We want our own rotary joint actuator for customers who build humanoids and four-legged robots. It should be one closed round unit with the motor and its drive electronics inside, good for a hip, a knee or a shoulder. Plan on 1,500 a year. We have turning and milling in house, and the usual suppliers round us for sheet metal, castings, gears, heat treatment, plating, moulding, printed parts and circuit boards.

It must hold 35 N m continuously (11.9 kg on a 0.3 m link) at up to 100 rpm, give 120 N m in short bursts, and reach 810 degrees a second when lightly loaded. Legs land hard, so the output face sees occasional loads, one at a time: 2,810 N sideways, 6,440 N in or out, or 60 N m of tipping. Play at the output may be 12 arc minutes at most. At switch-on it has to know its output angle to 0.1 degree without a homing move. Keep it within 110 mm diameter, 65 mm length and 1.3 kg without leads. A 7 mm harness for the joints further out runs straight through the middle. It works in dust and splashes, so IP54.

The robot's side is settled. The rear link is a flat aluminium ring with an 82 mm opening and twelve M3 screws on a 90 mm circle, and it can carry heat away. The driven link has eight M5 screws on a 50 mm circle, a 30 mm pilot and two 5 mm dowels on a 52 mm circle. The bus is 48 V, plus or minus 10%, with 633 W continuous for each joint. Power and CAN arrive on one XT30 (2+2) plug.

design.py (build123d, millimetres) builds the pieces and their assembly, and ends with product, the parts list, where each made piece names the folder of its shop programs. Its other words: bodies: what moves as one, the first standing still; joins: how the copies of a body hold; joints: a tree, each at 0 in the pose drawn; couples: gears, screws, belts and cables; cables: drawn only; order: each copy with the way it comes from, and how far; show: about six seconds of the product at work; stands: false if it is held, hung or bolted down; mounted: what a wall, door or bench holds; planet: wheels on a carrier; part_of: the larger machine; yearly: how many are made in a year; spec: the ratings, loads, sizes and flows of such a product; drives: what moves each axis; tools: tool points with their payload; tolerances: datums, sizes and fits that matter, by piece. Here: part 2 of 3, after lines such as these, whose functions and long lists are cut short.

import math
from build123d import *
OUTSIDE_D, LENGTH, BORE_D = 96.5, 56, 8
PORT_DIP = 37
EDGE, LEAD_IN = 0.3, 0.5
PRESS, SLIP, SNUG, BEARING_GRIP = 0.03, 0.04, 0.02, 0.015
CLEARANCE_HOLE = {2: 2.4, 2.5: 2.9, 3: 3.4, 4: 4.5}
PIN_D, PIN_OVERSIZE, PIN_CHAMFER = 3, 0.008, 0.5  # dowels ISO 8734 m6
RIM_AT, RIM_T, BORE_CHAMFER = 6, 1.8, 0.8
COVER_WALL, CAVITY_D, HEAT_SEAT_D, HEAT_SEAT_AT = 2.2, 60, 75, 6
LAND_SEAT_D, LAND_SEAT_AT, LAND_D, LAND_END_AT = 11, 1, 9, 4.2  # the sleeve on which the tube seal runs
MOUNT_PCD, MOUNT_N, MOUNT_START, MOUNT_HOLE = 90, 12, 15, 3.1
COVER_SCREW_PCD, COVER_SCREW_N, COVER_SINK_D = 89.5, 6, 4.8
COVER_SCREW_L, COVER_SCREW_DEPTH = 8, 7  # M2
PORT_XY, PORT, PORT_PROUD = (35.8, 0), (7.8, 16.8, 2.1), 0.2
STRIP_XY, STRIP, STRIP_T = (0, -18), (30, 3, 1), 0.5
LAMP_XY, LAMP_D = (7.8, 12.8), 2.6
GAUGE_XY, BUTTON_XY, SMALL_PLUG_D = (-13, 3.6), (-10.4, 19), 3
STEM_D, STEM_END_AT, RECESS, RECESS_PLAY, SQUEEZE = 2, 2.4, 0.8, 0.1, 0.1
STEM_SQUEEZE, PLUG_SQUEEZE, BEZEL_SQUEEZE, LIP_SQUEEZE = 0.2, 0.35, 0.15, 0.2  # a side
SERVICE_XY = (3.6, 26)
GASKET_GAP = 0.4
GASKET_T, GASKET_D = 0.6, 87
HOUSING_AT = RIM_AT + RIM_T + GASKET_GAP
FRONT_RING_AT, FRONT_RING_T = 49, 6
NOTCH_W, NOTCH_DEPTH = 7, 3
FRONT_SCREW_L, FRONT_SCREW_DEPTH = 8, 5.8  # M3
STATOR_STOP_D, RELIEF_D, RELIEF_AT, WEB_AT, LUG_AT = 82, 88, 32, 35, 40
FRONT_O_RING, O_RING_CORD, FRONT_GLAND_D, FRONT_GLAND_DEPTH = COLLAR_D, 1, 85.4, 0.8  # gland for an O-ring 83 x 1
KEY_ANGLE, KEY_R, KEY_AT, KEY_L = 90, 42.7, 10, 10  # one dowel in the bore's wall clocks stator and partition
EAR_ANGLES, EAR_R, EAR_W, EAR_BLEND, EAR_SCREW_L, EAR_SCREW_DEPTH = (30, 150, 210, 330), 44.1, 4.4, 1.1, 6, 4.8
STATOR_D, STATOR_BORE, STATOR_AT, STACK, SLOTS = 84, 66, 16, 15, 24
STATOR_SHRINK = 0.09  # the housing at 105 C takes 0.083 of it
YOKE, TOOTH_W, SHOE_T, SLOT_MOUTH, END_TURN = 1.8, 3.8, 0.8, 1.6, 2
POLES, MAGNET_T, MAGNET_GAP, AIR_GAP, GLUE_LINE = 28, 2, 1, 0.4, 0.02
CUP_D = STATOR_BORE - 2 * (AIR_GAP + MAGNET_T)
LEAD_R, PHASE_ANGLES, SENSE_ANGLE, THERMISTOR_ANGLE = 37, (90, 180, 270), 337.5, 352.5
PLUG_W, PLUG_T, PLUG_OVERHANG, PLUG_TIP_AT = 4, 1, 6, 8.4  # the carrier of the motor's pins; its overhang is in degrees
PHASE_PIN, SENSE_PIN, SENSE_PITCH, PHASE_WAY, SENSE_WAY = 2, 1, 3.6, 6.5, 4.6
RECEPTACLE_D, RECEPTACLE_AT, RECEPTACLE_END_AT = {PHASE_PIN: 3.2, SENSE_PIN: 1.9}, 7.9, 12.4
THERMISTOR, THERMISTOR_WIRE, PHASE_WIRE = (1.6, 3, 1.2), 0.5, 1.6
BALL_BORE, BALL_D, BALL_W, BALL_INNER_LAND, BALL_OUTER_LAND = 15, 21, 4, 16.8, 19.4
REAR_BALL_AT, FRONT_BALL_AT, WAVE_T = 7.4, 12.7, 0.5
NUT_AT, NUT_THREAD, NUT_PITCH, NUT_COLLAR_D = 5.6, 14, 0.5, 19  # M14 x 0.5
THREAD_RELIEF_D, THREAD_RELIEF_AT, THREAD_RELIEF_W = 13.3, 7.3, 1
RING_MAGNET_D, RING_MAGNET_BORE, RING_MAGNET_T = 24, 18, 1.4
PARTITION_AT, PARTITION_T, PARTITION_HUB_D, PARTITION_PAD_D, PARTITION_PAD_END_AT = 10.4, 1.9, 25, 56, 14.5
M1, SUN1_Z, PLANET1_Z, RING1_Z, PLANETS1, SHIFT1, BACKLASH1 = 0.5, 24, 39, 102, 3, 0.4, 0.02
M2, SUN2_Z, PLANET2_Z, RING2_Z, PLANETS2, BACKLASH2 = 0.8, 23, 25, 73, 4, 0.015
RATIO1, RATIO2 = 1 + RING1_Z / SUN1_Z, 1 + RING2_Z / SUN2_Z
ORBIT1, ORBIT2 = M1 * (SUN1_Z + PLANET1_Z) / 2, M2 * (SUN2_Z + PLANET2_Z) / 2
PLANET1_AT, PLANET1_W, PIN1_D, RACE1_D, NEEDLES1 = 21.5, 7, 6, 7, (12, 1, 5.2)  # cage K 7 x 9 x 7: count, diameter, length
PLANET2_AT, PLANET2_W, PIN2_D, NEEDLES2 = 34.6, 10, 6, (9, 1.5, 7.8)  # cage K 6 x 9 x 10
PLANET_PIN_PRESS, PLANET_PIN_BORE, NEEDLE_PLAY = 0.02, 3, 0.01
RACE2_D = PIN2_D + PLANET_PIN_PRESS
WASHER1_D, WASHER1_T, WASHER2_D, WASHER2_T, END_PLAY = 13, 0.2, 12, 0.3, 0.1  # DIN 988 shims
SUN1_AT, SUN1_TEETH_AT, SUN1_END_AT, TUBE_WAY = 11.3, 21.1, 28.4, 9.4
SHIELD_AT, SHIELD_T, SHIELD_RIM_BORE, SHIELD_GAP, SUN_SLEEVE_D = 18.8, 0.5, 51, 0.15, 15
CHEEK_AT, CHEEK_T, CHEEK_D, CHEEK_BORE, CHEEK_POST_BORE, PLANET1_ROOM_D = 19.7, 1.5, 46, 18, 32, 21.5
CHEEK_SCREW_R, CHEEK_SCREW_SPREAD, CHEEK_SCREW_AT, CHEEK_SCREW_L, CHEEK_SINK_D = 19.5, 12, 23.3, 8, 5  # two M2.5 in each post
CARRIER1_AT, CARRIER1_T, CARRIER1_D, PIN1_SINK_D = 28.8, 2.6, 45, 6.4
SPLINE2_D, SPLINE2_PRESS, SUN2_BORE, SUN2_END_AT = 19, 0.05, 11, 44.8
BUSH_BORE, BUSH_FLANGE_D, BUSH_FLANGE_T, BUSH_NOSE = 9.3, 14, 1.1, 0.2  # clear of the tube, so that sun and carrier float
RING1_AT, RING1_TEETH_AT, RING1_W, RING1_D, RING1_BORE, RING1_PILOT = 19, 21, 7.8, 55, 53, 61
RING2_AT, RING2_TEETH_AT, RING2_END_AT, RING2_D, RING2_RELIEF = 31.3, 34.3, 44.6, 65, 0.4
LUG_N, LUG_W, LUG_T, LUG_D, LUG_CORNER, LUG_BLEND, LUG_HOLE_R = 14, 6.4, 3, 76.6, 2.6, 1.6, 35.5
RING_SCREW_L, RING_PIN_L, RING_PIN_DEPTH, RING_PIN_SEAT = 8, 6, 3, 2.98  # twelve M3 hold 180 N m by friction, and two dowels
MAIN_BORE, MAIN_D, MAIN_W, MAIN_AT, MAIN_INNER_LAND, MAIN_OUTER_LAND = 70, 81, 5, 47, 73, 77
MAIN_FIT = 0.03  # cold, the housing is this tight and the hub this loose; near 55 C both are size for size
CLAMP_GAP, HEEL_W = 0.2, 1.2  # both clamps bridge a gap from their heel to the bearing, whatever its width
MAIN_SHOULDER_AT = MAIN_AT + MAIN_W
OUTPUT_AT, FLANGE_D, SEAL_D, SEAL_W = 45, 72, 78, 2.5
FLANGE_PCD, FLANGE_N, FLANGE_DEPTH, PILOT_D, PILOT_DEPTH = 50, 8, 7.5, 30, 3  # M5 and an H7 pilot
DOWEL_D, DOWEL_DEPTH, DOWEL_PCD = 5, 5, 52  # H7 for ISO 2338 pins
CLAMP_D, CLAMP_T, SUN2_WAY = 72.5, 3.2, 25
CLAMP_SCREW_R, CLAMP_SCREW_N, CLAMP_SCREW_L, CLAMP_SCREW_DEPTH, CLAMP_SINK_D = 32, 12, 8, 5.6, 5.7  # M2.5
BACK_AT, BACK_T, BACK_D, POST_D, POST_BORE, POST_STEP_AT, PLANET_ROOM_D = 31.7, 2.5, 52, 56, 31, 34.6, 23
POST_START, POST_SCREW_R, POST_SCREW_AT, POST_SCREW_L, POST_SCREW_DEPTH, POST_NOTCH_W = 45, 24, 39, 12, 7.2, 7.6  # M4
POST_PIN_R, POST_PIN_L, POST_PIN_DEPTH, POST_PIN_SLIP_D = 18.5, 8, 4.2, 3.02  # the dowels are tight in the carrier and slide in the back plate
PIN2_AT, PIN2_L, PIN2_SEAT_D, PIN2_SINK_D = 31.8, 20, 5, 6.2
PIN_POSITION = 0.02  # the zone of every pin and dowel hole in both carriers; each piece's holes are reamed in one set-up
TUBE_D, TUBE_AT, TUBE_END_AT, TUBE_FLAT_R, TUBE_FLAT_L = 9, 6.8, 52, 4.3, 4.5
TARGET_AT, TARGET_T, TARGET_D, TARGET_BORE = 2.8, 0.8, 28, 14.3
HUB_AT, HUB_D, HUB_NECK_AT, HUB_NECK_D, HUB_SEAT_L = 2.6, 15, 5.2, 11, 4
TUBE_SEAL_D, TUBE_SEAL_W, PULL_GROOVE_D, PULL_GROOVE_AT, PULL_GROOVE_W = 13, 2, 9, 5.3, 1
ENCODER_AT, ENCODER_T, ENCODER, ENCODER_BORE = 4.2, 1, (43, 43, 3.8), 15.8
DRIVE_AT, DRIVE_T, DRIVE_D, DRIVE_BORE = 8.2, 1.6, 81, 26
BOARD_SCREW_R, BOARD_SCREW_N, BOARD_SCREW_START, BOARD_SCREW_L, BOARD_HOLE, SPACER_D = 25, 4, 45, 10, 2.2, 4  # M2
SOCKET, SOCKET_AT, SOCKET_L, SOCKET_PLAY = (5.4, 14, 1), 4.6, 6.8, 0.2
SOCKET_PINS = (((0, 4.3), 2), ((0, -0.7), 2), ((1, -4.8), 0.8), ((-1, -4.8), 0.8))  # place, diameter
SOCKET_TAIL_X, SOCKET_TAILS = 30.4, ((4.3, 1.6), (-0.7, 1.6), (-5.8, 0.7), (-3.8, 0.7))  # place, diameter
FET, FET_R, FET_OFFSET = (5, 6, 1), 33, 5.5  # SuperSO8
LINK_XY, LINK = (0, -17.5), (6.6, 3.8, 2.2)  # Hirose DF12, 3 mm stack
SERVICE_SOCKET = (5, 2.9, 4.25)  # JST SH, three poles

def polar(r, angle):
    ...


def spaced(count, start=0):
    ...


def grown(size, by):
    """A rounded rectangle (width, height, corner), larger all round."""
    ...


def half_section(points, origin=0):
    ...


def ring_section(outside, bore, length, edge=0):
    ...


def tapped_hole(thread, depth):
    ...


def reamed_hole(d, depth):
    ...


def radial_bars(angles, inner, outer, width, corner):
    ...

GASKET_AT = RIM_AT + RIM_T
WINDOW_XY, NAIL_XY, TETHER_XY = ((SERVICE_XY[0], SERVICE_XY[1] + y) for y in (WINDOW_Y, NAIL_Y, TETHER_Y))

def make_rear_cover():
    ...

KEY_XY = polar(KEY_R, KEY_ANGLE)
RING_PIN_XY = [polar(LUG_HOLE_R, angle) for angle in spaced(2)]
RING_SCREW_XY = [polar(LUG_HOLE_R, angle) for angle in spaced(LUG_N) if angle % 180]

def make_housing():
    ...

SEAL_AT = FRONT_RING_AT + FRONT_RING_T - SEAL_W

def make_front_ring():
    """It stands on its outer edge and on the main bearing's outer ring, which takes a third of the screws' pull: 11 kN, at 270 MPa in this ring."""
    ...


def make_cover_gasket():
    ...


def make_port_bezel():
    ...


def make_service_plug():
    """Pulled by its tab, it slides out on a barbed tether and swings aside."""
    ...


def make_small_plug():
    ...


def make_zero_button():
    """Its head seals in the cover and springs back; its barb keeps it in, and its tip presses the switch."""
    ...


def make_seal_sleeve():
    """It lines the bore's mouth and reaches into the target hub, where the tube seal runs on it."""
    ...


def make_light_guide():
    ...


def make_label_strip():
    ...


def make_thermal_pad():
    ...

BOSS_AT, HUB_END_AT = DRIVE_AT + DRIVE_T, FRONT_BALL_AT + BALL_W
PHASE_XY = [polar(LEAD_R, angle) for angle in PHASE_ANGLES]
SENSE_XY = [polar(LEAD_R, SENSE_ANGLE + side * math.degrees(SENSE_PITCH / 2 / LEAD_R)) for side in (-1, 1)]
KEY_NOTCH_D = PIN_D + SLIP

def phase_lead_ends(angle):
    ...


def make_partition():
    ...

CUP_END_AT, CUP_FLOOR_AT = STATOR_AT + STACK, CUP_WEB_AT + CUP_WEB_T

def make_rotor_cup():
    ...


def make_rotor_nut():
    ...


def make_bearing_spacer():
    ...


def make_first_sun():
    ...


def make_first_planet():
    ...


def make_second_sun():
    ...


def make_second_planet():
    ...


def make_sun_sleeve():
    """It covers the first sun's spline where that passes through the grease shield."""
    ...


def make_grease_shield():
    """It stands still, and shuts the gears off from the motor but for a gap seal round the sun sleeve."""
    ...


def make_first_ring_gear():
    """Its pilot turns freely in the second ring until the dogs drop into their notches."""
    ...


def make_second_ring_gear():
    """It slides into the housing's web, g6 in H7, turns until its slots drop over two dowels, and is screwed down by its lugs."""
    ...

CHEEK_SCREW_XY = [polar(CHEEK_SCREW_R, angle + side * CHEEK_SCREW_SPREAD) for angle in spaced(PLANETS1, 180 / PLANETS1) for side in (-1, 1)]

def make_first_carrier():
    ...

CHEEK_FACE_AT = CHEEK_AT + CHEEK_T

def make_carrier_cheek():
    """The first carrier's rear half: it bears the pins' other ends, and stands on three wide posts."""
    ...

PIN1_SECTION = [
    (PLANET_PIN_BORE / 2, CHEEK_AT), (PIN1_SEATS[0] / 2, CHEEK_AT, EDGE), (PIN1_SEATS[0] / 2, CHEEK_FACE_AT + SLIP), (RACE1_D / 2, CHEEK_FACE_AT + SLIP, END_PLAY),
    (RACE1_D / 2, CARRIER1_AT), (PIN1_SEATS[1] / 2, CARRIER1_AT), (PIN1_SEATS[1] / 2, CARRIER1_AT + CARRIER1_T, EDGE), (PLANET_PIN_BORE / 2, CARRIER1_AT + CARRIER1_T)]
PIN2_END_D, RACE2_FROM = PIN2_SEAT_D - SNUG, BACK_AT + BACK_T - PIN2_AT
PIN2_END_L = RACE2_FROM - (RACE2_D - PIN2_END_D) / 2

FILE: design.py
PIN2_SECTION = [
    (PLANET_PIN_BORE / 2, 0), (PIN2_END_D / 2, 0, 0.2), (PIN2_END_D / 2, PIN2_END_L), (RACE2_D / 2, RACE2_FROM),
    (RACE2_D / 2, PIN2_L, EDGE), (PLANET_PIN_BORE / 2, PIN2_L)]


def make_first_planet_pin():
    """Its race is shut in between carrier and cheek."""
    with BuildPart() as pin:
        revolve(half_section(PIN1_SECTION, CHEEK_AT), Axis.Z)
    return pin.part


def make_second_planet_pin():
    """Pressed into the output carrier; its thinner end slides into the back plate, whose countersink shuts it in."""
    with BuildPart() as pin:
        revolve(half_section(PIN2_SECTION), Axis.Z)
    return pin.part


BUSH_AT = CARRIER1_AT - BUSH_NOSE
BUSH_SECTION = [
    (BUSH_BORE / 2, BUSH_AT), ((SUN2_BORE + PRESS) / 2, BUSH_AT, EDGE), ((SUN2_BORE + PRESS) / 2, SUN2_END_AT), (BUSH_FLANGE_D / 2, SUN2_END_AT),
    (BUSH_FLANGE_D / 2, SUN2_END_AT + BUSH_FLANGE_T, EDGE), (BUSH_BORE / 2, SUN2_END_AT + BUSH_FLANGE_T, LEAD_IN)]


def make_sun_bush():
    """A thrust bearing both ways; the planets centre the sun."""
    with BuildPart() as bush:
        revolve(half_section(BUSH_SECTION, BUSH_AT), Axis.Z)
    return bush.part


# ---- Output

HEEL_AT, THRUST_AT = OUTPUT_AT + CLAMP_T, SUN2_END_AT + BUSH_FLANGE_T + END_PLAY
OUTPUT_SECTION = [
    (SUN2_WAY / 2, OUTPUT_AT, EDGE), (POST_D / 2, OUTPUT_AT, EDGE), (POST_D / 2, HEEL_AT), ((MAIN_BORE - MAIN_FIT) / 2, HEEL_AT, EDGE),
    ((MAIN_BORE - MAIN_FIT) / 2, MAIN_SHOULDER_AT), (FLANGE_D / 2, MAIN_SHOULDER_AT), (FLANGE_D / 2, LENGTH, LEAD_IN), (PILOT_D / 2, LENGTH, LEAD_IN),
    (PILOT_D / 2, LENGTH - PILOT_DEPTH), (BORE_D / 2, LENGTH - PILOT_DEPTH, LEAD_IN), (BORE_D / 2, TUBE_END_AT), (TUBE_D / 2, TUBE_END_AT),
    (TUBE_D / 2, THRUST_AT, EDGE), (SUN2_WAY / 2, THRUST_AT)]
PIN2_DEPTH = PIN2_AT + PIN2_L - OUTPUT_AT
POST_SCREW_XY, POST_PIN_XY = ([polar(r, angle) for angle in spaced(PLANETS2, POST_START)] for r in (POST_SCREW_R, POST_PIN_R))
CLAMP_SCREW_XY = [polar(CLAMP_SCREW_R, angle) for angle in spaced(CLAMP_SCREW_N, 180 / CLAMP_SCREW_N)]


def make_output_carrier():
    with BuildPart() as carrier:
        revolve(half_section(OUTPUT_SECTION, OUTPUT_AT), Axis.Z)
        with Locations(Rot(180, 0, 0)):
            with PolarLocations(ORBIT2, PLANETS2):
                add(reamed_hole(PIN2_D, PIN2_DEPTH), mode=Mode.SUBTRACT)
            with PolarLocations(POST_SCREW_R, PLANETS2, POST_START):
                add(tapped_hole(4, POST_SCREW_DEPTH), mode=Mode.SUBTRACT)
            with PolarLocations(POST_PIN_R, PLANETS2, POST_START):
                add(reamed_hole(PIN_D, POST_PIN_DEPTH), mode=Mode.SUBTRACT)
            with Locations([(*xy, -CLAMP_T) for xy in CLAMP_SCREW_XY]):
                add(tapped_hole(2.5, CLAMP_SCREW_DEPTH), mode=Mode.SUBTRACT)
        with Locations((0, 0, LENGTH - OUTPUT_AT)):
            with PolarLocations(FLANGE_PCD / 2, FLANGE_N, 180 / FLANGE_N):
                add(tapped_hole(5, FLANGE_DEPTH), mode=Mode.SUBTRACT)
            with PolarLocations(DOWEL_PCD / 2, 2):
                add(reamed_hole(DOWEL_D, DOWEL_DEPTH), mode=Mode.SUBTRACT)
    return carrier.part


BACK_SECTION = [
    (SUN2_WAY / 2, BACK_AT, EDGE), (BACK_D / 2, BACK_AT, EDGE), (BACK_D / 2, POST_STEP_AT), (POST_D / 2, POST_STEP_AT, EDGE), (POST_D / 2, OUTPUT_AT),
    (POST_BORE / 2, OUTPUT_AT), (POST_BORE / 2, BACK_AT + BACK_T), (SUN2_WAY / 2, BACK_AT + BACK_T)]


def post_notches(angles=spaced(PLANETS2, POST_START)):
    return radial_bars(angles, POST_SCREW_R - POST_NOTCH_W / 2, POST_D / 2 + POST_NOTCH_W, POST_NOTCH_W, POST_NOTCH_W / 2)


def make_back_plate():
    with BuildPart() as plate:
        revolve(half_section(BACK_SECTION, BACK_AT), Axis.Z)
        with BuildSketch(Plane.XY.offset(BACK_T)):
            with PolarLocations(ORBIT2, PLANETS2):
                Circle(PLANET_ROOM_D / 2)
        extrude(amount=OUTPUT_AT - BACK_AT, mode=Mode.SUBTRACT)
        with Locations((0, 0, BACK_T)):
            with PolarLocations(ORBIT2, PLANETS2):
                CounterSinkHole(PIN2_SEAT_D / 2, PIN2_SINK_D / 2, BACK_T, 90)
        extrude(post_notches(), POST_SCREW_AT - BACK_AT, mode=Mode.SUBTRACT)
        with Locations(POST_SCREW_XY):
            Hole(CLEARANCE_HOLE[4] / 2)
        with Locations([(*xy, OUTPUT_AT - BACK_AT) for xy in POST_PIN_XY]):
            add(reamed_hole(POST_PIN_SLIP_D, POST_PIN_DEPTH), mode=Mode.SUBTRACT)
    return plate.part


CLAMP_BORE, CLAMP_SPIGOT_D = POST_D + 2 * END_PLAY, MAIN_BORE - SLIP
CLAMP_SECTION = [
    (CLAMP_BORE / 2, OUTPUT_AT, EDGE), (CLAMP_D / 2, OUTPUT_AT, EDGE), (CLAMP_D / 2, MAIN_AT), (CLAMP_SPIGOT_D / 2, MAIN_AT),
    (CLAMP_SPIGOT_D / 2, HEEL_AT - CLAMP_GAP, EDGE), (CLAMP_BORE / 2 + HEEL_W, HEEL_AT - CLAMP_GAP), (CLAMP_BORE / 2 + HEEL_W, HEEL_AT), (CLAMP_BORE / 2, HEEL_AT)]


def make_clamp_plate():
    """It stands on its inner edge and on the main bearing's inner ring, which takes half of the screws' pull: 11 kN, at 210 MPa in the plate."""
    with BuildPart() as plate:
        revolve(half_section(CLAMP_SECTION, OUTPUT_AT), Axis.Z)
        with Locations([Location((*xy, 0), (180, 0, 0)) for xy in CLAMP_SCREW_XY]):
            CounterSinkHole(CLEARANCE_HOLE[2.5] / 2, CLAMP_SINK_D / 2, CLAMP_T, 90)
    return plate.part


TUBE_SECTION = [
    (BORE_D / 2, TUBE_AT), ((TUBE_D - SLIP) / 2, TUBE_AT, 0.2), ((TUBE_D - SLIP) / 2, THRUST_AT - EDGE), ((TUBE_D + PRESS) / 2, THRUST_AT),
    ((TUBE_D + PRESS) / 2, TUBE_END_AT, 0.2), (BORE_D / 2, TUBE_END_AT)]


def make_centre_tube():
    """Pressed home in the output carrier; the flat on its free end keys the target hub."""
    with BuildPart() as tube:
        revolve(half_section(TUBE_SECTION, TUBE_AT), Axis.Z)
        with BuildSketch(Plane((TUBE_FLAT_R - SLIP / 2, 0, 0))):
            Rectangle(TUBE_D, TUBE_D, align=(Align.MIN, Align.CENTER))
        extrude(amount=TUBE_FLAT_L, mode=Mode.SUBTRACT)
    return tube.part


# ---- Encoders and drive

HUB_FLOOR_AT, HUB_MOUTH_AT = HUB_AT + TUBE_SEAL_W, TUBE_AT + HUB_SEAT_L
TARGET_HUB_SECTION = [
    (TUBE_SEAL_D / 2, HUB_AT, 0.2), ((TARGET_BORE - END_PLAY) / 2, HUB_AT, END_PLAY), ((TARGET_BORE - END_PLAY) / 2, TARGET_AT + TARGET_T),
    (HUB_D / 2, TARGET_AT + TARGET_T), (HUB_D / 2, HUB_NECK_AT), (HUB_NECK_D / 2, HUB_NECK_AT), (HUB_NECK_D / 2, HUB_MOUTH_AT, EDGE),
    (BORE_D / 2, HUB_MOUTH_AT, BORE_CHAMFER), (BORE_D / 2, HUB_FLOOR_AT), (TUBE_SEAL_D / 2, HUB_FLOOR_AT)]


def hub_seat():
    with BuildSketch() as sketch:
        Circle(TUBE_D / 2)
        with Locations((TUBE_FLAT_R, 0)):
            Rectangle(TUBE_D, TUBE_D, align=(Align.MIN, Align.CENTER), mode=Mode.SUBTRACT)
        fillet([v for v in sketch.vertices() if abs(v.Y) > 1e-3], 1.6)
    return sketch.sketch


def make_target_hub():
    """Keyed by the tube's flat and stopped by its end; it holds the tube seal, and a puller grips the groove in its bore."""
    with BuildPart() as hub:
        revolve(half_section(TARGET_HUB_SECTION, HUB_AT), Axis.Z)
        revolve(half_section(ring_section(PULL_GROOVE_D, BORE_D, PULL_GROOVE_W), HUB_AT - PULL_GROOVE_AT), Axis.Z, mode=Mode.SUBTRACT)
        with BuildSketch(Plane.XY.offset(TUBE_AT - HUB_AT)):
            add(hub_seat())
        extrude(amount=HUB_SEAT_L, mode=Mode.SUBTRACT)
    return hub.part


def target_outline():
    with BuildSketch() as sketch:
        Circle(TARGET_D / 2)
        Circle(TARGET_BORE / 2, mode=Mode.SUBTRACT)
    return sketch.sketch


def make_encoder_target():
    with BuildPart() as target:
        extrude(target_outline(), TARGET_T)
    return target.part


def encoder_board_outline():
    with BuildSketch() as sketch:
        RectangleRounded(*ENCODER)
        Circle(ENCODER_BORE / 2, mode=Mode.SUBTRACT)
    return sketch.sketch


def make_encoder_board():
    with BuildPart() as board:
        extrude(encoder_board_outline(), ENCODER_T)
        with PolarLocations(BOARD_SCREW_R, BOARD_SCREW_N, BOARD_SCREW_START):
            Hole(BOARD_HOLE / 2)
    return board.part


def drive_board_outline():
    width, height, corner = grown(SOCKET, SOCKET_PLAY)
    with BuildSketch() as sketch:
        Circle(DRIVE_D / 2)
        Circle(DRIVE_BORE / 2, mode=Mode.SUBTRACT)
        with Locations((PORT_XY[0] + width / 2, 0)):
            RectangleRounded(2 * width, height, corner, mode=Mode.SUBTRACT)
    return sketch.sketch


LEAD_PLAY, RECEPTACLE_PLAY = 0.3, 0.1
MOTOR_PINS = [(xy, PHASE_PIN) for xy in PHASE_XY] + [(xy, SENSE_PIN) for xy in SENSE_XY]


def make_drive_board():
    """The top is +z and faces the cover, so the board lies turned over about x."""
    holes = [(xy, RECEPTACLE_D[pin] + RECEPTACLE_PLAY) for xy, pin in MOTOR_PINS] + [((SOCKET_TAIL_X, y), d + LEAD_PLAY) for y, d in SOCKET_TAILS]
    with BuildPart() as board:
        extrude(drive_board_outline(), DRIVE_T)
        with PolarLocations(BOARD_SCREW_R, BOARD_SCREW_N, BOARD_SCREW_START):
            Hole(BOARD_HOLE / 2)
        with BuildSketch():
            for (x, y), d in holes:
                with Locations((x, -y)):
                    Circle(d / 2)
        extrude(amount=DRIVE_T, mode=Mode.SUBTRACT)
    return board.part


# ---- Bought pieces

def make_turned(section):
    with BuildPart() as piece:
        revolve(half_section(section), Axis.Z)
    return piece.part


def make_stator_core():
    slot_inner, slot_outer = STATOR_BORE / 2 + SHOE_T, STATOR_D / 2 - YOKE
    with BuildPart() as core:
        with BuildSketch():
            Circle((STATOR_D + STATOR_SHRINK) / 2)
            Circle(slot_outer, mode=Mode.SUBTRACT)
            Circle(slot_inner)
            with PolarLocations((slot_inner + slot_outer) / 2, SLOTS):
                Rectangle(slot_outer - slot_inner + SHOE_T, TOOTH_W)
            Circle(STATOR_BORE / 2, mode=Mode.SUBTRACT)
            with PolarLocations(slot_inner, SLOTS, 180 / SLOTS):
                Rectangle(4 * SHOE_T, SLOT_MOUTH, mode=Mode.SUBTRACT)
            with Locations(KEY_XY):
                Circle(KEY_NOTCH_D / 2, mode=Mode.SUBTRACT)
        extrude(amount=STACK)
    return core.part


def make_winding():
    """A coil on each tooth, and the ring of links that joins them at the rear."""
    inner, outer = STATOR_BORE / 2 + SHOE_T + 0.2, STATOR_D / 2 - YOKE - 0.4
    with BuildPart() as coil:
        with BuildSketch(Plane.YZ.offset(inner)):
            with Locations((0, STACK / 2)):
                RectangleRounded(TOOTH_W + 2 * END_TURN, STACK + 2 * END_TURN, END_TURN)
                Rectangle(TOOTH_W, STACK, mode=Mode.SUBTRACT)
        extrude(amount=outer - inner)
    with BuildPart() as winding:
        revolve(half_section(ring_section(2 * LEAD_R + 3, 2 * LEAD_R - 3, END_TURN / 2), END_TURN), Axis.Z)
        with PolarLocations(0, SLOTS):
            add(coil.part)
    return winding.part


PLUG_AT = STATOR_AT - END_TURN - PLUG_T


def make_motor_plug():
    """A moulded arc on the winding's links, with three phase pins and two for the thermistor; their spacing keys it."""
    start, end = PHASE_ANGLES[0] - PLUG_OVERHANG, SENSE_ANGLE + PLUG_OVERHANG
    with BuildPart() as plug:
        with BuildSketch(Plane.XZ.rotated((0, 0, start))):
            with Locations((LEAD_R, PLUG_T / 2)):
                Rectangle(PLUG_W, PLUG_T)
        revolve(axis=Axis.Z, revolution_arc=end - start)
        for xy, d in MOTOR_PINS:
            with Locations(xy):
                add(make_turned([(0, 0), (0, PLUG_TIP_AT - PLUG_AT), (d / 2, PLUG_TIP_AT - PLUG_AT, d / 4), (d / 2, 0)]))
    return plug.part


def make_receptacle(pin):
    """A sleeve with spring fingers and a funnel mouth; its collar lies under the drive board."""
    r, collar = RECEPTACLE_D[pin] / 2, BOSS_AT - RECEPTACLE_AT
    return make_turned([(pin / 2, 0), (r, 0), (r, collar), (r + EDGE, collar), (r + EDGE, RECEPTACLE_END_AT - RECEPTACLE_AT),
                        (pin / 2, RECEPTACLE_END_AT - RECEPTACLE_AT, 0.6)])


def make_rotor_magnets():
    """The arc magnets of all poles, potted into one ring."""
    with BuildPart() as magnets:
        with BuildSketch():
            Circle(CUP_D / 2 + MAGNET_T)
            Circle(CUP_D / 2 + GLUE_LINE, mode=Mode.SUBTRACT)
            with PolarLocations(CUP_D / 2 + EDGE + MAGNET_T / 2, POLES):
                Rectangle(MAGNET_T, MAGNET_GAP, mode=Mode.SUBTRACT)
        extrude(amount=STACK)
    return magnets.part


def bearing_ring(seat, land, middle, width, outer):
    """One ring of a sealed bearing; the outer one carries the seals and the rolling row, which runs in the inner one's vee."""
    seal, vee, split = 0.3, width / 8, middle / 2 + (SLIP if outer else 0)
    side = [(land / 2, 0), (land / 2, seal), (split, seal), (split, width / 2 - vee)]
    return make_turned([(seat / 2, 0, 0.2), *side, (split - vee, width / 2), *[(r, width - z) for r, z in side[::-1]], (seat / 2, width, 0.2)])


def make_needle_cage(race, length, needles):
    count, needle_d, needle_length = needles
    pitch = race + needle_d + NEEDLE_PLAY / 2
    with BuildPart() as cage:
        revolve(half_section(ring_section(pitch + needle_d / 2, pitch - needle_d / 2, length)), Axis.Z)
        with BuildSketch(Plane.XY.offset((length - needle_length) / 2)):
            with PolarLocations(pitch / 2, count):
                Circle(needle_d / 2)
        extrude(amount=needle_length)
    return cage.part


def make_lip_seal(shaft, bore, width):
    wall = (bore - shaft) / 6
    seat, lip = bore / 2 + SQUEEZE, shaft / 2 - LIP_SQUEEZE
    return make_turned([(seat, 0), (seat, width), (lip + LEAD_IN, width), (lip, width / 3), (lip, width / 6), (lip + wall, width / 6),
                        (lip + wall + EDGE, width - wall), (seat - wall, width - wall), (seat - wall, 0)])


def make_dowel(length):
    r = (PIN_D + PIN_OVERSIZE) / 2
    return make_turned([(0, 0), (r - 0.13, 0), (r, PIN_CHAMFER), (r, length - PIN_CHAMFER), (r - 0.13, length), (0, length)])  # ISO 8734


def make_o_ring(bore):
    with BuildPart() as ring:
        Torus((bore + O_RING_CORD) / 2, O_RING_CORD / 2)
    return ring.part


def make_screw(head, d, length, key):
    """head: its outline from the top down to the shank. key: across the flats of the socket, or None for a cross recess."""
    top = head[0][1]
    with BuildPart() as screw:
        revolve(half_section([(0, top), *head, (d / 2, -length, d / 10), (0, -length)]), Axis.Z)
        with BuildSketch(Plane.XY.offset(top)):
            if key:
                RegularPolygon(key / 2, 6, major_radius=False)
            else:
                Rectangle(d, d / 4)
                Rectangle(d / 4, d)
        extrude(amount=-0.45 * d, mode=Mode.SUBTRACT)
    return screw.part


def make_sunk_screw(d, length, key):
    return make_screw([(1.12 * d, 0), (d / 2, -0.62 * d)], d, length, key)  # ISO 10642


def make_cap_screw(d, length, head, key):
    return make_screw([(head / 2, d, d / 10), (head / 2, 0), (d / 2, 0)], d, length, key)  # ISO 4762


def make_button_screw(length):
    return make_screw([(1.3, 1.65), (2.2, 1.1), (2.85, 0.25), (2.85, 0), (1.5, 0)], 3, length, 2)  # ISO 7380 M3


def make_pan_screw(length):
    return make_screw([(1.2, 1.6), (2, 0.7), (2, 0), (1, 0)], 2, length, None)  # ISO 7045 M2


def make_block(size):
    with BuildPart() as block:
        Box(*size, align=(Align.CENTER, Align.CENTER, Align.MIN))
    return block.part


def make_shroud(size, wall, floor):
    """A small board connector, open toward z = 0."""
    with BuildPart() as shroud:
        add(make_block(size))
        add(make_block((size[0] - 2 * wall, size[1] - 2 * wall, size[2] - floor)), mode=Mode.SUBTRACT)
    return shroud.part


def make_power_socket():
    """It lies in the board's notch; its tails turn in under the board and rise through it. Two cut corners key its plug."""
    wall, floor, mouth, key, tail_x = 0.6, 0.8, 0.8, 1.2, SOCKET_TAIL_X - PORT_XY[0]
    with BuildPart() as socket:
        with BuildSketch():
            RectangleRounded(*SOCKET)
        extrude(amount=SOCKET_L)
        with BuildSketch() as cavity:
            Rectangle(*grown(SOCKET, -wall)[:2])
            fillet(cavity.vertices().group_by(Axis.Y)[0], SOCKET[2] - wall)
            chamfer(cavity.vertices().group_by(Axis.Y)[-1], key)
        extrude(amount=SOCKET_L - floor, mode=Mode.SUBTRACT)
        for xy, d in SOCKET_PINS:
            with BuildSketch(Plane((*xy, mouth))):
                Circle(d / 2)
            extrude(amount=SOCKET_L - floor - mouth)
        for y, d in SOCKET_TAILS:
            with BuildSketch(Plane((tail_x, y, DRIVE_AT - EDGE - SOCKET_AT))):
                Circle(d / 2)
            extrude(amount=DRIVE_T + EDGE)
            with BuildSketch(Plane((tail_x - d / 2 - END_PLAY, y, BOSS_AT - SOCKET_AT))):
                Rectangle(-tail_x + d / 2 - SOCKET[0] / 2 + 2 * EDGE, d + EDGE, align=(Align.MIN, Align.CENTER))
            extrude(amount=wall)
    return socket.part


JOINT = Location((0, 0, OUTSIDE_D / 2), (-90, 0, 0)) * Rot(0, 0, PORT_DIP)


def at(station, xy=(0, 0), turn=0):
    return JOINT * Pos(*xy, station) * Rot(0, 0, turn)


def facing_rear(station, xy=(0, 0)):
    return at(station, xy) * Rot(180, 0, 0)


def point(station, xy=(0, 0)):
    return [round(v, 4) for v in at(station, xy).position]


PLANET1_XY = [polar(ORBIT1, angle) for angle in spaced(PLANETS1)]
PLANET2_XY = [polar(ORBIT2, angle) for angle in spaced(PLANETS2)]
BOARD_SCREW_XY = [polar(BOARD_SCREW_R, angle) for angle in spaced(BOARD_SCREW_N, BOARD_SCREW_START)]
LINK_WALL = 0.8

if __name__ == "__main__":
    first_planet, second_planet, first_pin = make_first_planet(), make_second_planet(), make_first_planet_pin()
    first_cage, second_cage = make_needle_cage(RACE1_D, PLANET1_W, NEEDLES1), make_needle_cage(RACE2_D, PLANET2_W, NEEDLES2)
    first_washer = make_turned(ring_section(WASHER1_D, RACE1_D + END_PLAY, WASHER1_T))
    second_washer = make_turned(ring_section(WASHER2_D, PIN2_D + END_PLAY, WASHER2_T))
    second_pin, post_pin, ring_pin = make_second_planet_pin(), make_dowel(POST_PIN_L), make_dowel(RING_PIN_L)
    phase_socket, sense_socket = make_receptacle(PHASE_PIN), make_receptacle(SENSE_PIN)
    ball_inner = bearing_ring(BALL_BORE, BALL_INNER_LAND, (BALL_BORE + BALL_D) / 2, BALL_W, False)
    ball_outer = bearing_ring(BALL_D, BALL_OUTER_LAND, (BALL_BORE + BALL_D) / 2, BALL_W, True)
    front_screw = make_cap_screw(3, FRONT_SCREW_L, 5.5, 2.5)
    cover_screw, post_screw = make_sunk_screw(2, COVER_SCREW_L, 1.3), make_cap_screw(4, POST_SCREW_L, 7, 3)
    cheek_screw, clamp_screw = make_cap_screw(2.5, CHEEK_SCREW_L, 4.5, 2), make_sunk_screw(2.5, CLAMP_SCREW_L, 1.5)
    ring_screw = make_button_screw(RING_SCREW_L)
    ear_screw, board_screw = make_pan_screw(EAR_SCREW_L), make_pan_screw(BOARD_SCREW_L)
    board_spacer = make_turned(ring_section(SPACER_D, BOARD_HOLE, DRIVE_AT - ENCODER_AT - ENCODER_T))
    mosfet, thermal_pad = make_block(FET), make_thermal_pad()
    assembly = Compound(children=[
        at(HOUSING_AT) * make_housing(),  # Housing-1
        at(0) * make_rear_cover(),  # Rear cover-1
        at(FRONT_RING_AT) * make_front_ring(),  # Front ring-1
        at(GASKET_AT - (GASKET_T - GASKET_GAP) / 2) * make_cover_gasket(),  # Cover gasket-1
        at(0) * make_port_bezel(),  # Port bezel-1
        at(0, SERVICE_XY) * make_service_plug(),  # Service plug-1
        at(0, GAUGE_XY) * make_small_plug(),  # Small plug-1
        at(0, BUTTON_XY) * make_zero_button(),  # Zero button-1
        at(LAND_SEAT_AT) * make_seal_sleeve(),  # Seal sleeve-1
        at(0, LAMP_XY) * make_light_guide(),  # Light guide-1
        at(0, STRIP_XY) * make_label_strip(),  # Label strip-1
        *[facing_rear(RIM_AT + COVER_SINK_D / 2 - 2.24, polar(COVER_SCREW_PCD / 2, a)) * cover_screw for a in spaced(COVER_SCREW_N)],  # Cover screw
        *[at(FRONT_RING_AT + FRONT_RING_T - NOTCH_DEPTH, polar(MOUNT_PCD / 2, a)) * front_screw for a in spaced(MOUNT_N, MOUNT_START)],  # Front screw
        at(STATOR_AT) * make_stator_core(),  # Stator core-1
        at(STATOR_AT) * make_winding(),  # Stator winding-1
        at(PLUG_AT) * make_motor_plug(),  # Motor plug-1

        at(KEY_AT, KEY_XY) * make_dowel(KEY_L),  # Stator key-1
        at(STATOR_AT - END_TURN - THERMISTOR[2], polar(LEAD_R, THERMISTOR_ANGLE), THERMISTOR_ANGLE) * make_block(THERMISTOR),  # Thermistor-1
        at(NUT_AT) * make_rotor_cup(),  # Rotor cup-1
        at(STATOR_AT) * make_rotor_magnets(),  # Rotor magnets-1
        at(NUT_AT) * make_rotor_nut(),  # Rotor nut-1
        at(NUT_AT) * make_turned(ring_section(RING_MAGNET_D, RING_MAGNET_BORE, RING_MAGNET_T)),  # Encoder magnet-1
        at(REAR_BALL_AT) * make_partition(),  # Partition-1
        *[facing_rear(PARTITION_AT, polar(EAR_R, a)) * ear_screw for a in EAR_ANGLES],  # Partition screw
        *[at(station) * ball_inner for station in (FRONT_BALL_AT, REAR_BALL_AT)],  # Rotor bearing inner ring
        *[at(station) * ball_outer for station in (FRONT_BALL_AT, REAR_BALL_AT)],  # Rotor bearing outer ring
        at(REAR_BALL_AT + BALL_W) * make_bearing_spacer(),  # Bearing spacer-1
        at(REAR_BALL_AT + BALL_W) * make_turned(ring_section(BALL_D - 2 * END_PLAY, BALL_INNER_LAND + 1, WAVE_T)),  # Wave washer-1
        at(SUN1_AT) * make_first_sun(),  # First sun-1
        at(CUP_FLOOR_AT) * make_sun_sleeve(),  # Sun sleeve-1
        at(SHIELD_AT) * make_grease_shield(),  # Grease shield-1
        *[at(PLANET1_AT, polar(ORBIT1, a), a * (1 + SUN1_Z / PLANET1_Z)) * first_planet for a in spaced(PLANETS1)],  # First planet
        *[at(CHEEK_AT, xy) * first_pin for xy in PLANET1_XY],  # First planet pin
        *[at(PLANET1_AT, xy) * first_cage for xy in PLANET1_XY],  # First needle set
        *[at(station, xy) * first_washer for station in (CARRIER1_AT - WASHER1_T, CHEEK_FACE_AT) for xy in PLANET1_XY],  # First thrust washer
        at(CHEEK_AT) * make_carrier_cheek(),  # Carrier cheek-1
        *[facing_rear(CHEEK_SCREW_AT, xy) * cheek_screw for xy in CHEEK_SCREW_XY],  # Cheek screw
        at(RING1_AT) * make_first_ring_gear(),  # First ring gear-1
        at(CARRIER1_AT) * make_first_carrier(),  # First carrier-1
        at(CARRIER1_AT) * make_second_sun(),  # Second sun-1
        at(BUSH_AT) * make_sun_bush(),  # Sun bush-1
        *[at(PLANET2_AT, polar(ORBIT2, a), a * (1 + SUN2_Z / PLANET2_Z)) * second_planet for a in spaced(PLANETS2)],  # Second planet
        *[at(PIN2_AT, xy) * second_pin for xy in PLANET2_XY],  # Second planet pin
        *[at(PLANET2_AT, xy) * second_cage for xy in PLANET2_XY],  # Second needle cage
        *[at(station, xy) * second_washer for station in (OUTPUT_AT - WASHER2_T, BACK_AT + BACK_T) for xy in PLANET2_XY],  # Second thrust washer
        at(RING2_AT) * make_second_ring_gear(),  # Second ring gear-1
        *[at(LUG_AT + LUG_T, xy) * ring_screw for xy in RING_SCREW_XY],  # Ring screw
        *[at(LUG_AT - RING_PIN_DEPTH, xy) * ring_pin for xy in RING_PIN_XY],  # Ring dowel
        at(OUTPUT_AT) * make_output_carrier(),  # Output carrier-1
        at(OUTPUT_AT) * make_clamp_plate(),  # Clamp plate-1
        *[facing_rear(OUTPUT_AT + CLAMP_SINK_D / 2 - 1.12 * 2.5, xy) * clamp_screw for xy in CLAMP_SCREW_XY],  # Clamp screw
        at(BACK_AT) * make_back_plate(),  # Back plate-1
        *[facing_rear(POST_SCREW_AT, xy) * post_screw for xy in POST_SCREW_XY],  # Carrier screw
        *[at(OUTPUT_AT - POST_PIN_L / 2, xy) * post_pin for xy in POST_PIN_XY],  # Carrier dowel
        at(MAIN_AT) * bearing_ring(MAIN_BORE, MAIN_INNER_LAND, (MAIN_BORE + MAIN_D) / 2, MAIN_W, False),  # Main bearing inner ring-1
        at(MAIN_AT) * bearing_ring(MAIN_D, MAIN_OUTER_LAND, (MAIN_BORE + MAIN_D) / 2, MAIN_W, True),  # Main bearing outer ring-1
        at(SEAL_AT) * make_lip_seal(FLANGE_D, SEAL_D, SEAL_W),  # Output seal-1
        at(FRONT_RING_AT + FRONT_GLAND_DEPTH / 2) * make_o_ring(FRONT_O_RING),  # Front O-ring-1
        at(TUBE_AT) * make_centre_tube(),  # Centre tube-1
        at(HUB_AT) * make_lip_seal(LAND_D, TUBE_SEAL_D, TUBE_SEAL_W),  # Tube seal-1
        at(HUB_AT) * make_target_hub(),  # Target hub-1
        at(TARGET_AT) * make_encoder_target(),  # Encoder target-1
        facing_rear(ENCODER_AT + ENCODER_T) * make_encoder_board(),  # Encoder board-1
        facing_rear(DRIVE_AT + DRIVE_T) * make_drive_board(),  # Drive board-1
        *[at(ENCODER_AT + ENCODER_T, xy) * board_spacer for xy in BOARD_SCREW_XY],  # Board spacer
        *[facing_rear(ENCODER_AT, xy) * board_screw for xy in BOARD_SCREW_XY],  # Board screw
        *[at(DRIVE_AT - FET[2], turn=a) * Pos(FET_R, side * FET_OFFSET) * mosfet for a in PHASE_ANGLES for side in (1, -1)],  # MOSFET
        *[at(HEAT_SEAT_AT, polar(FET_R, a), a) * thermal_pad for a in PHASE_ANGLES],  # Thermal pad
        at(SOCKET_AT, PORT_XY) * make_power_socket(),  # Power socket-1
        *[at(RECEPTACLE_AT, xy) * phase_socket for xy in PHASE_XY],  # Phase socket
        *[at(RECEPTACLE_AT, xy) * sense_socket for xy in SENSE_XY],  # Thermistor socket
        at(DRIVE_AT - SERVICE_SOCKET[2], WINDOW_XY) * make_shroud(SERVICE_SOCKET, 0.4, 1.2),  # Service socket-1
        at(DRIVE_AT - LINK[2], LINK_XY) * make_shroud(LINK, LINK_WALL, LINK_WALL),  # Board socket-1
        at(ENCODER_AT + ENCODER_T, LINK_XY) * make_block((LINK[0] - 2 * LINK_WALL, LINK[1] - 2 * LINK_WALL, LINK[2])),  # Board header-1
    ])


def copies(name, last, first=1):
    return [f"{name}-{k}" for k in range(first, last + 1)]


FRONT, REAR = [0, 1, 0], [0, -1, 0]


def put(names, side=None, travel=60):
    return {"put": [names] if isinstance(names, str) else names, **({"from": side, "travel": travel} if side else {})}


def hinge(name, on, station, xy=(0, 0)):
    return {"name": name, "type": "hinge", "on": on, "moves": name, "at": point(station, xy), "axis": FRONT}


def motor_lead(d, finish, station, *ends):
    """It lies on the winding's rear end, and is tied and varnished with it."""
    start, end = (point(station, xy) for xy in ends)
    way = [round(v, 4) for v in (Vector(end) - Vector(start)).normalized()]
    return {"d": d, "finish": finish, "through": [["frame", start, way], ["frame", end, way]]}


def phase_lead(angle):
    """Enamelled wire, from the phase's last coil to the motor plug beside its pin."""
    return motor_lead(PHASE_WIRE, "copper", PLUG_AT + PLUG_T - PHASE_WIRE / 2, *phase_lead_ends(angle))


def thermistor_lead(r):
    """From the bead to the end of the motor plug."""
    ends = (THERMISTOR_ANGLE - math.degrees(THERMISTOR[1] / 2 / LEAD_R), SENSE_ANGLE + PLUG_OVERHANG)
    return motor_lead(THERMISTOR_WIRE, "white plastic", PLUG_AT + PLUG_T / 2, *(polar(r, angle) for angle in ends))


def made(name, material, finish, **more):
    return {name: {"folder": name.lower().replace(" ", "_"), "material": material, "finish": finish, **more}}


def bought(name, what, material, finish, **more):
    return {name: {"bought": what, "material": material, "finish": finish, **more}}


def pin_holes(*patterns, seat=None):
    """A pattern is its places and a height that lies in its holes. seat: a point on the posts' ends, which with two pin holes are the datums."""
    holes = [[round(v, 4) for v in (*xy, z)] for places, z in patterns for xy in places]
    datums = {"datums": [[round(v, 4) for v in seat], holes[0], holes[2]]} if seat else {}
    return {**datums, "features": [{"at": hole, "size": "H7", "position": PIN_POSITION} for hole in holes]}


ANODISED, GEAR_STEEL, ALLOY_STEEL, HARD_STEEL = "#2e2e30 anodised aluminium", "case-hardening steel 16MnCr5", "alloy steel 42CrMo4", "bearing steel 100Cr6"
MOTOR = "frameless torque motor 84 x 15, 24 slots, 28 poles, 48 V 633 W"
MAIN_BEARING, ROTOR_BEARING = "crossed roller bearing 70 x 81 x 5, play 0.015 to 0.03", "ball bearing 6702-2RS, 15 x 21 x 4"
DOWEL = f"hardened ground dowel pin ISO 8734 {PIN_D} m6"
NUT_THREADS = {"d": NUT_THREAD, "pitch": NUT_PITCH, "from": [0, 0, 0], "to": [0, 0, THREAD_RELIEF_AT - NUT_AT]}
MOTOR_SOCKETS = copies("Phase socket", len(PHASE_XY)) + copies("Thermistor socket", len(SENSE_XY))
FIRST, SECOND = range(1, PLANETS1 + 1), range(1, PLANETS2 + 1)

product = {
    "name": "RP90L planetary robot joint actuator",
    "yearly": 1500,
    "pieces": {
        **made("Housing", "aluminium 6061-T6", ANODISED),
        **made("Rear cover", "aluminium 6061-T6", ANODISED),
        **made("Front ring", "aluminium 7075-T6", ANODISED),
        **made("Cover gasket", "foam", "black rubber"),  # closed-cell EPDM, self-adhesive
        **made("Port bezel", "rubber NBR", "black rubber"),
        **made("Service plug", "silicone", "black rubber"),
        **made("Small plug", "silicone", "black rubber"),
        **made("Zero button", "silicone", "black rubber"),
        **made("Seal sleeve", "stainless steel 303", "blackened steel"),
        **made("Light guide", "PC", "white plastic"),
        **made("Label strip", "PC", "black plastic"),
        **made("Thermal pad", "silicone", "#7fa6c9 plastic"),  # ceramic-filled gap filler
        **made("Partition", "aluminium 6061-T6", "aluminium"),
        **made("Rotor cup", "steel C45", "blackened steel", threads=[{"male": True, **NUT_THREADS}]),
        **made("Rotor nut", "brass C360", "brass", threads=[{"male": False, **NUT_THREADS}]),
        **made("Bearing spacer", "free-cutting steel 11SMnPb30", "steel"),
        **made("First sun", GEAR_STEEL, "steel"),
        **made("Sun sleeve", "free-cutting steel 11SMnPb30", "steel"),
        **made("Grease shield", "aluminium 6061-T6", "aluminium"),
        **made("First planet", GEAR_STEEL, "steel"),
        **made("First planet pin", HARD_STEEL, "steel"),
        **made("First ring gear", ALLOY_STEEL, "steel"),
        **made("First carrier", ALLOY_STEEL, "steel"),
        **made("Carrier cheek", "aluminium 7075-T6", "aluminium"),
        **made("Second sun", GEAR_STEEL, "steel"),
        **made("Sun bush", "phosphor bronze", "bronze"),
        **made("Second planet", GEAR_STEEL, "steel"),
        **made("Second planet pin", HARD_STEEL, "steel"),
        **made("Second ring gear", ALLOY_STEEL, "steel"),
        **made("Output carrier", "aluminium 7075-T6", "#77787a anodised aluminium"),
        **made("Back plate", "aluminium 7075-T6", "aluminium"),
        **made("Clamp plate", "aluminium 7075-T6", "aluminium"),
        **made("Centre tube", "stainless steel 304", "stainless steel"),
        **made("Target hub", "aluminium 7075-T6", "aluminium"),
        **made("Encoder target", "FR4", "green plastic"),
        **made("Encoder board", "FR4", "green plastic"),
        **made("Drive board", "FR4", "green plastic"),
        **bought("Stator core", MOTOR, "steel", "steel", grams=133),
        **bought("Stator winding", MOTOR, "copper", "copper", grams=79),
        **bought("Motor plug", MOTOR, "PBT-GF30", "black plastic", grams=3),
        **bought("Thermistor", "NTC thermistor 10 k with leads", "epoxy", "black plastic", grams=0.02),
        **bought("Rotor magnets", MOTOR, "NdFeB", "nickel", grams=38),
        **bought("Encoder magnet", "NdFeB ring magnet 24 x 18 x 1.4, magnetised across", "NdFeB", "nickel", grams=2.1),
        **bought("Rotor bearing inner ring", ROTOR_BEARING, HARD_STEEL, "steel", grams=1.3),
        **bought("Rotor bearing outer ring", ROTOR_BEARING, HARD_STEEL, "steel", grams=2),
        **bought("Wave washer", "wave washer 17.8 x 20.8 x 0.3, three waves, 1 mm free, 23 N fitted", "spring steel", "blackened steel", grams=0.2),
        **bought("Main bearing inner ring", MAIN_BEARING, HARD_STEEL, "steel", grams=20),
        **bought("Main bearing outer ring", MAIN_BEARING, HARD_STEEL, "steel", grams=24),
        **bought("First needle set", "needle roller bearing cage K 7 x 9 x 7", HARD_STEEL, "steel", grams=0.6),
        **bought("Second needle cage", "needle roller bearing cage K 6 x 9 x 10", HARD_STEEL, "steel", grams=1.3),
        **bought("First thrust washer", "hardened shim washer DIN 988 7 x 13 x 0.2", "spring steel", "steel"),
        **bought("Second thrust washer", "hardened shim washer DIN 988 6 x 12 x 0.3", "spring steel", "steel"),
        **bought("Carrier dowel", f"{DOWEL} x {POST_PIN_L}", HARD_STEEL, "steel"),
        **bought("Ring dowel", f"{DOWEL} x {RING_PIN_L}", HARD_STEEL, "steel"),
        **bought("Stator key", f"{DOWEL} x {KEY_L}", HARD_STEEL, "steel"),
        # Slim greased seals to order, outside DIN 3760; their steel cases are undrawn
        **bought("Output seal", "rotary shaft lip seal 72 x 78 x 2.5 NBR", "rubber NBR", "black rubber", grams=2),
        **bought("Tube seal", "rotary shaft lip seal 9 x 13 x 2 NBR", "rubber NBR", "black rubber", grams=0.2),
        **bought("Phase socket", "solder-in socket contact for a 2 mm pin, 25 A, 60 A for 10 s", "brass", "gold", grams=0.3),
        **bought("Thermistor socket", "solder-in socket contact for a 1 mm pin", "brass", "gold", grams=0.1),
        **bought("Board spacer", "spacer sleeve 4 x 2.2 x 3", "brass", "brass", grams=0.2),
        **bought("MOSFET", "MOSFET BSC035N10NS5 100 V 100 A", "epoxy", "black plastic", grams=0.1),
        **bought("Power socket", "XT30 (2+2) socket for power and CAN, 15 A, 30 A peak", "PA6", "black plastic", grams=1.5),  # its tails are formed to sink it in the board
        **bought("Service socket", "JST SH socket BM03B-SRSS-TB", "PA6", "white plastic", grams=0.1),
        **bought("Board socket", "board-to-board connector socket Hirose DF12 14DS", "PA6", "white plastic", grams=0.1),
        **bought("Board header", "board-to-board connector header Hirose DF12 14DP", "PA6", "white plastic", grams=0.1),
        "Front O-ring": {"bought": f"ORING {FRONT_O_RING}x{O_RING_CORD}"},
        # Cap screws are of class 12.9; every screw takes threadlocker.
        "Cover screw": {"bought": f"ISO10642 M2x{COVER_SCREW_L}", "finish": "blackened steel"},
        "Front screw": {"bought": f"ISO4762 M3x{FRONT_SCREW_L}", "finish": "blackened steel"},
        "Carrier screw": {"bought": f"ISO4762 M4x{POST_SCREW_L}", "finish": "blackened steel"},
        "Cheek screw": {"bought": f"ISO4762 M2.5x{CHEEK_SCREW_L}", "finish": "blackened steel"},
        "Clamp screw": {"bought": f"ISO10642 M2.5x{CLAMP_SCREW_L}", "finish": "blackened steel"},
        "Ring screw": {"bought": f"ISO7380 M3x{RING_SCREW_L}", "finish": "blackened steel"},
        "Partition screw": {"bought": f"ISO7045 M2x{EAR_SCREW_L}"},
        "Board screw": {"bought": f"ISO7045 M2x{BOARD_SCREW_L}"},
    },
    "tolerances": {
        "First carrier": pin_holes((PLANET1_XY, CARRIER1_T / 2)),
        "Carrier cheek": pin_holes((PLANET1_XY, CHEEK_T / 2), seat=(*polar(CHEEK_SCREW_R, 180), CARRIER1_AT - CHEEK_AT)),
        "Output carrier": pin_holes((PLANET2_XY + POST_PIN_XY, POST_PIN_DEPTH / 2)),
        "Back plate": pin_holes((PLANET2_XY, BACK_T / 2), (POST_PIN_XY, OUTPUT_AT - BACK_AT - POST_PIN_DEPTH / 2),
                                seat=(*polar(POST_D / 2 - 1, POST_START), OUTPUT_AT - BACK_AT)),
    },
    "bodies": {  # needles and thrust washers float, and are counted with their carriers
        "frame": ["Housing-1"],
        "output": ["Output carrier-1", "Clamp plate-1", "Back plate-1", "Main bearing inner ring-1", "Centre tube-1", "Target hub-1", "Encoder target-1",
                   *copies("Carrier screw", PLANETS2), *copies("Second planet pin", PLANETS2), *copies("Second needle cage", PLANETS2),
                   *copies("Second thrust washer", 2 * PLANETS2), *copies("Carrier dowel", PLANETS2), *copies("Clamp screw", CLAMP_SCREW_N), "Tube seal-1"],
        "first carrier": ["First carrier-1", "Second sun-1", "Sun bush-1", *copies("First planet pin", PLANETS1), *copies("First needle set", PLANETS1),
                          *copies("First thrust washer", 2 * PLANETS1), "Carrier cheek-1", *copies("Cheek screw", len(CHEEK_SCREW_XY))],
        "rotor": ["Rotor cup-1", "First sun-1", "Sun sleeve-1", "Rotor nut-1", "Encoder magnet-1", "Bearing spacer-1", *copies("Rotor bearing inner ring", 2), "Rotor magnets-1"],
        **{f"first planet {k}": [f"First planet-{k}"] for k in FIRST},
        **{f"second planet {k}": [f"Second planet-{k}"] for k in SECOND},
    },
    "joins": [
        ["Stator core-1", "Housing-1", "press"],  # shrunk into the housing at 150 C
        ["Thermistor-1", "Stator winding-1", "glue"],
        ["Stator key-1", "Housing-1", "press"],  # m6 in H7, captive
        *[[pin, "Housing-1", "press"] for pin in copies("Ring dowel", len(RING_PIN_XY))],
        ["First ring gear-1", "Second ring gear-1", "glue"],  # the dogs carry the torque; retaining compound fills their play and seals the pilot
        ["Grease shield-1", "First ring gear-1", "glue"],  # bedded in sealant, against the ends of the teeth
        ["Sun bush-1", "Second sun-1", "press"],
        ["Second sun-1", "First carrier-1", "press"],  # with retaining compound too
        ["Output seal-1", "Front ring-1", "press"], ["Tube seal-1", "Target hub-1", "press"],
        ["Main bearing outer ring-1", "Housing-1", "press"], ["Rotor bearing outer ring-1", "Partition-1", "press"],
        ["Rotor magnets-1", "Rotor cup-1", "glue"], ["Encoder magnet-1", "Rotor nut-1", "glue"],
        ["First sun-1", "Rotor cup-1", "glue"], ["Sun sleeve-1", "First sun-1", "glue"],  # the spline drives; retaining compound keeps it in and seals it
        ["Rotor nut-1", "Rotor cup-1", "glue"],  # screwed on with threadlocker, as the rotor runs both ways
        *[[pin, "First carrier-1", "press"] for pin in copies("First planet pin", PLANETS1)],
        *[[pin, "Output carrier-1", "press"] for pin in ("Centre tube-1", *copies("Second planet pin", PLANETS2))],
        *[[pin, "Output carrier-1", "press"] for pin in copies("Carrier dowel", PLANETS2)],  # m6 in H7, captive
        ["Target hub-1", "Centre tube-1", "glue"],  # the flat drives; a weak retaining compound seals it, and yields to a puller
        ["Encoder target-1", "Target hub-1", "glue"],
        *[[part, "Drive board-1", "solder"] for part in (*copies("MOSFET", 6), *MOTOR_SOCKETS, "Power socket-1", "Service socket-1", "Board socket-1")],
        ["Board header-1", "Encoder board-1", "solder"],
        *[[part, "Rear cover-1", "glue"] for part in ("Label strip-1", "Port bezel-1", "Light guide-1", "Cover gasket-1", "Seal sleeve-1")],
        *[[part, "Rear cover-1", "glue"] for part in copies("Thermal pad", 3)],  # they cling by their own tack
        *[[part, "Rear cover-1", "snap"] for part in ("Small plug-1", "Zero button-1", "Service plug-1")],  # the small plug shuts the leak test's hole for good
    ],
    "joints": [
        hinge("output", "frame", MAIN_AT + MAIN_W / 2),
        hinge("first carrier", "output", PLANET2_AT),
        hinge("rotor", "frame", FRONT_BALL_AT),
        *[hinge(f"second planet {k}", "output", PLANET2_AT + PLANET2_W / 2, xy) for k, xy in zip(SECOND, PLANET2_XY)],
        *[hinge(f"first planet {k}", "first carrier", PLANET1_AT + PLANET1_W / 2, xy) for k, xy in zip(FIRST, PLANET1_XY)],
    ],
    "couples": [  # the rotor drives the output; the ratios are stated backward from the output
        *[{"follows": f"second planet {k}", "drive": "output", "ratio": -RING2_Z / PLANET2_Z, "between": [f"Second planet-{k}", "Second ring gear-1"], "planet": True} for k in SECOND],
        {"follows": "first carrier", "drive": "output", "ratio": RATIO2 - 1, "between": ["Second sun-1", "Second planet-1"], "planet": True},
        *[{"follows": f"first planet {k}", "drive": "output", "ratio": -RATIO2 * RING1_Z / PLANET1_Z, "between": [f"First planet-{k}", "First ring gear-1"], "planet": True} for k in FIRST],
        {"follows": "rotor", "drive": "output", "ratio": RATIO1 * RATIO2, "between": ["First sun-1", "First planet-1"], "planet": True},
    ],
    "drives": [{"joint": "output", "by": ["Stator core-1", "Rotor magnets-1"], "rated": 35, "peak": 120, "speed": 810, "brake": False}],
    "tools": [{"on": "Output carrier-1", "at": point(LENGTH), "payload_kg": 11.9}],  # what the rated torque holds on a link of 0.3 m
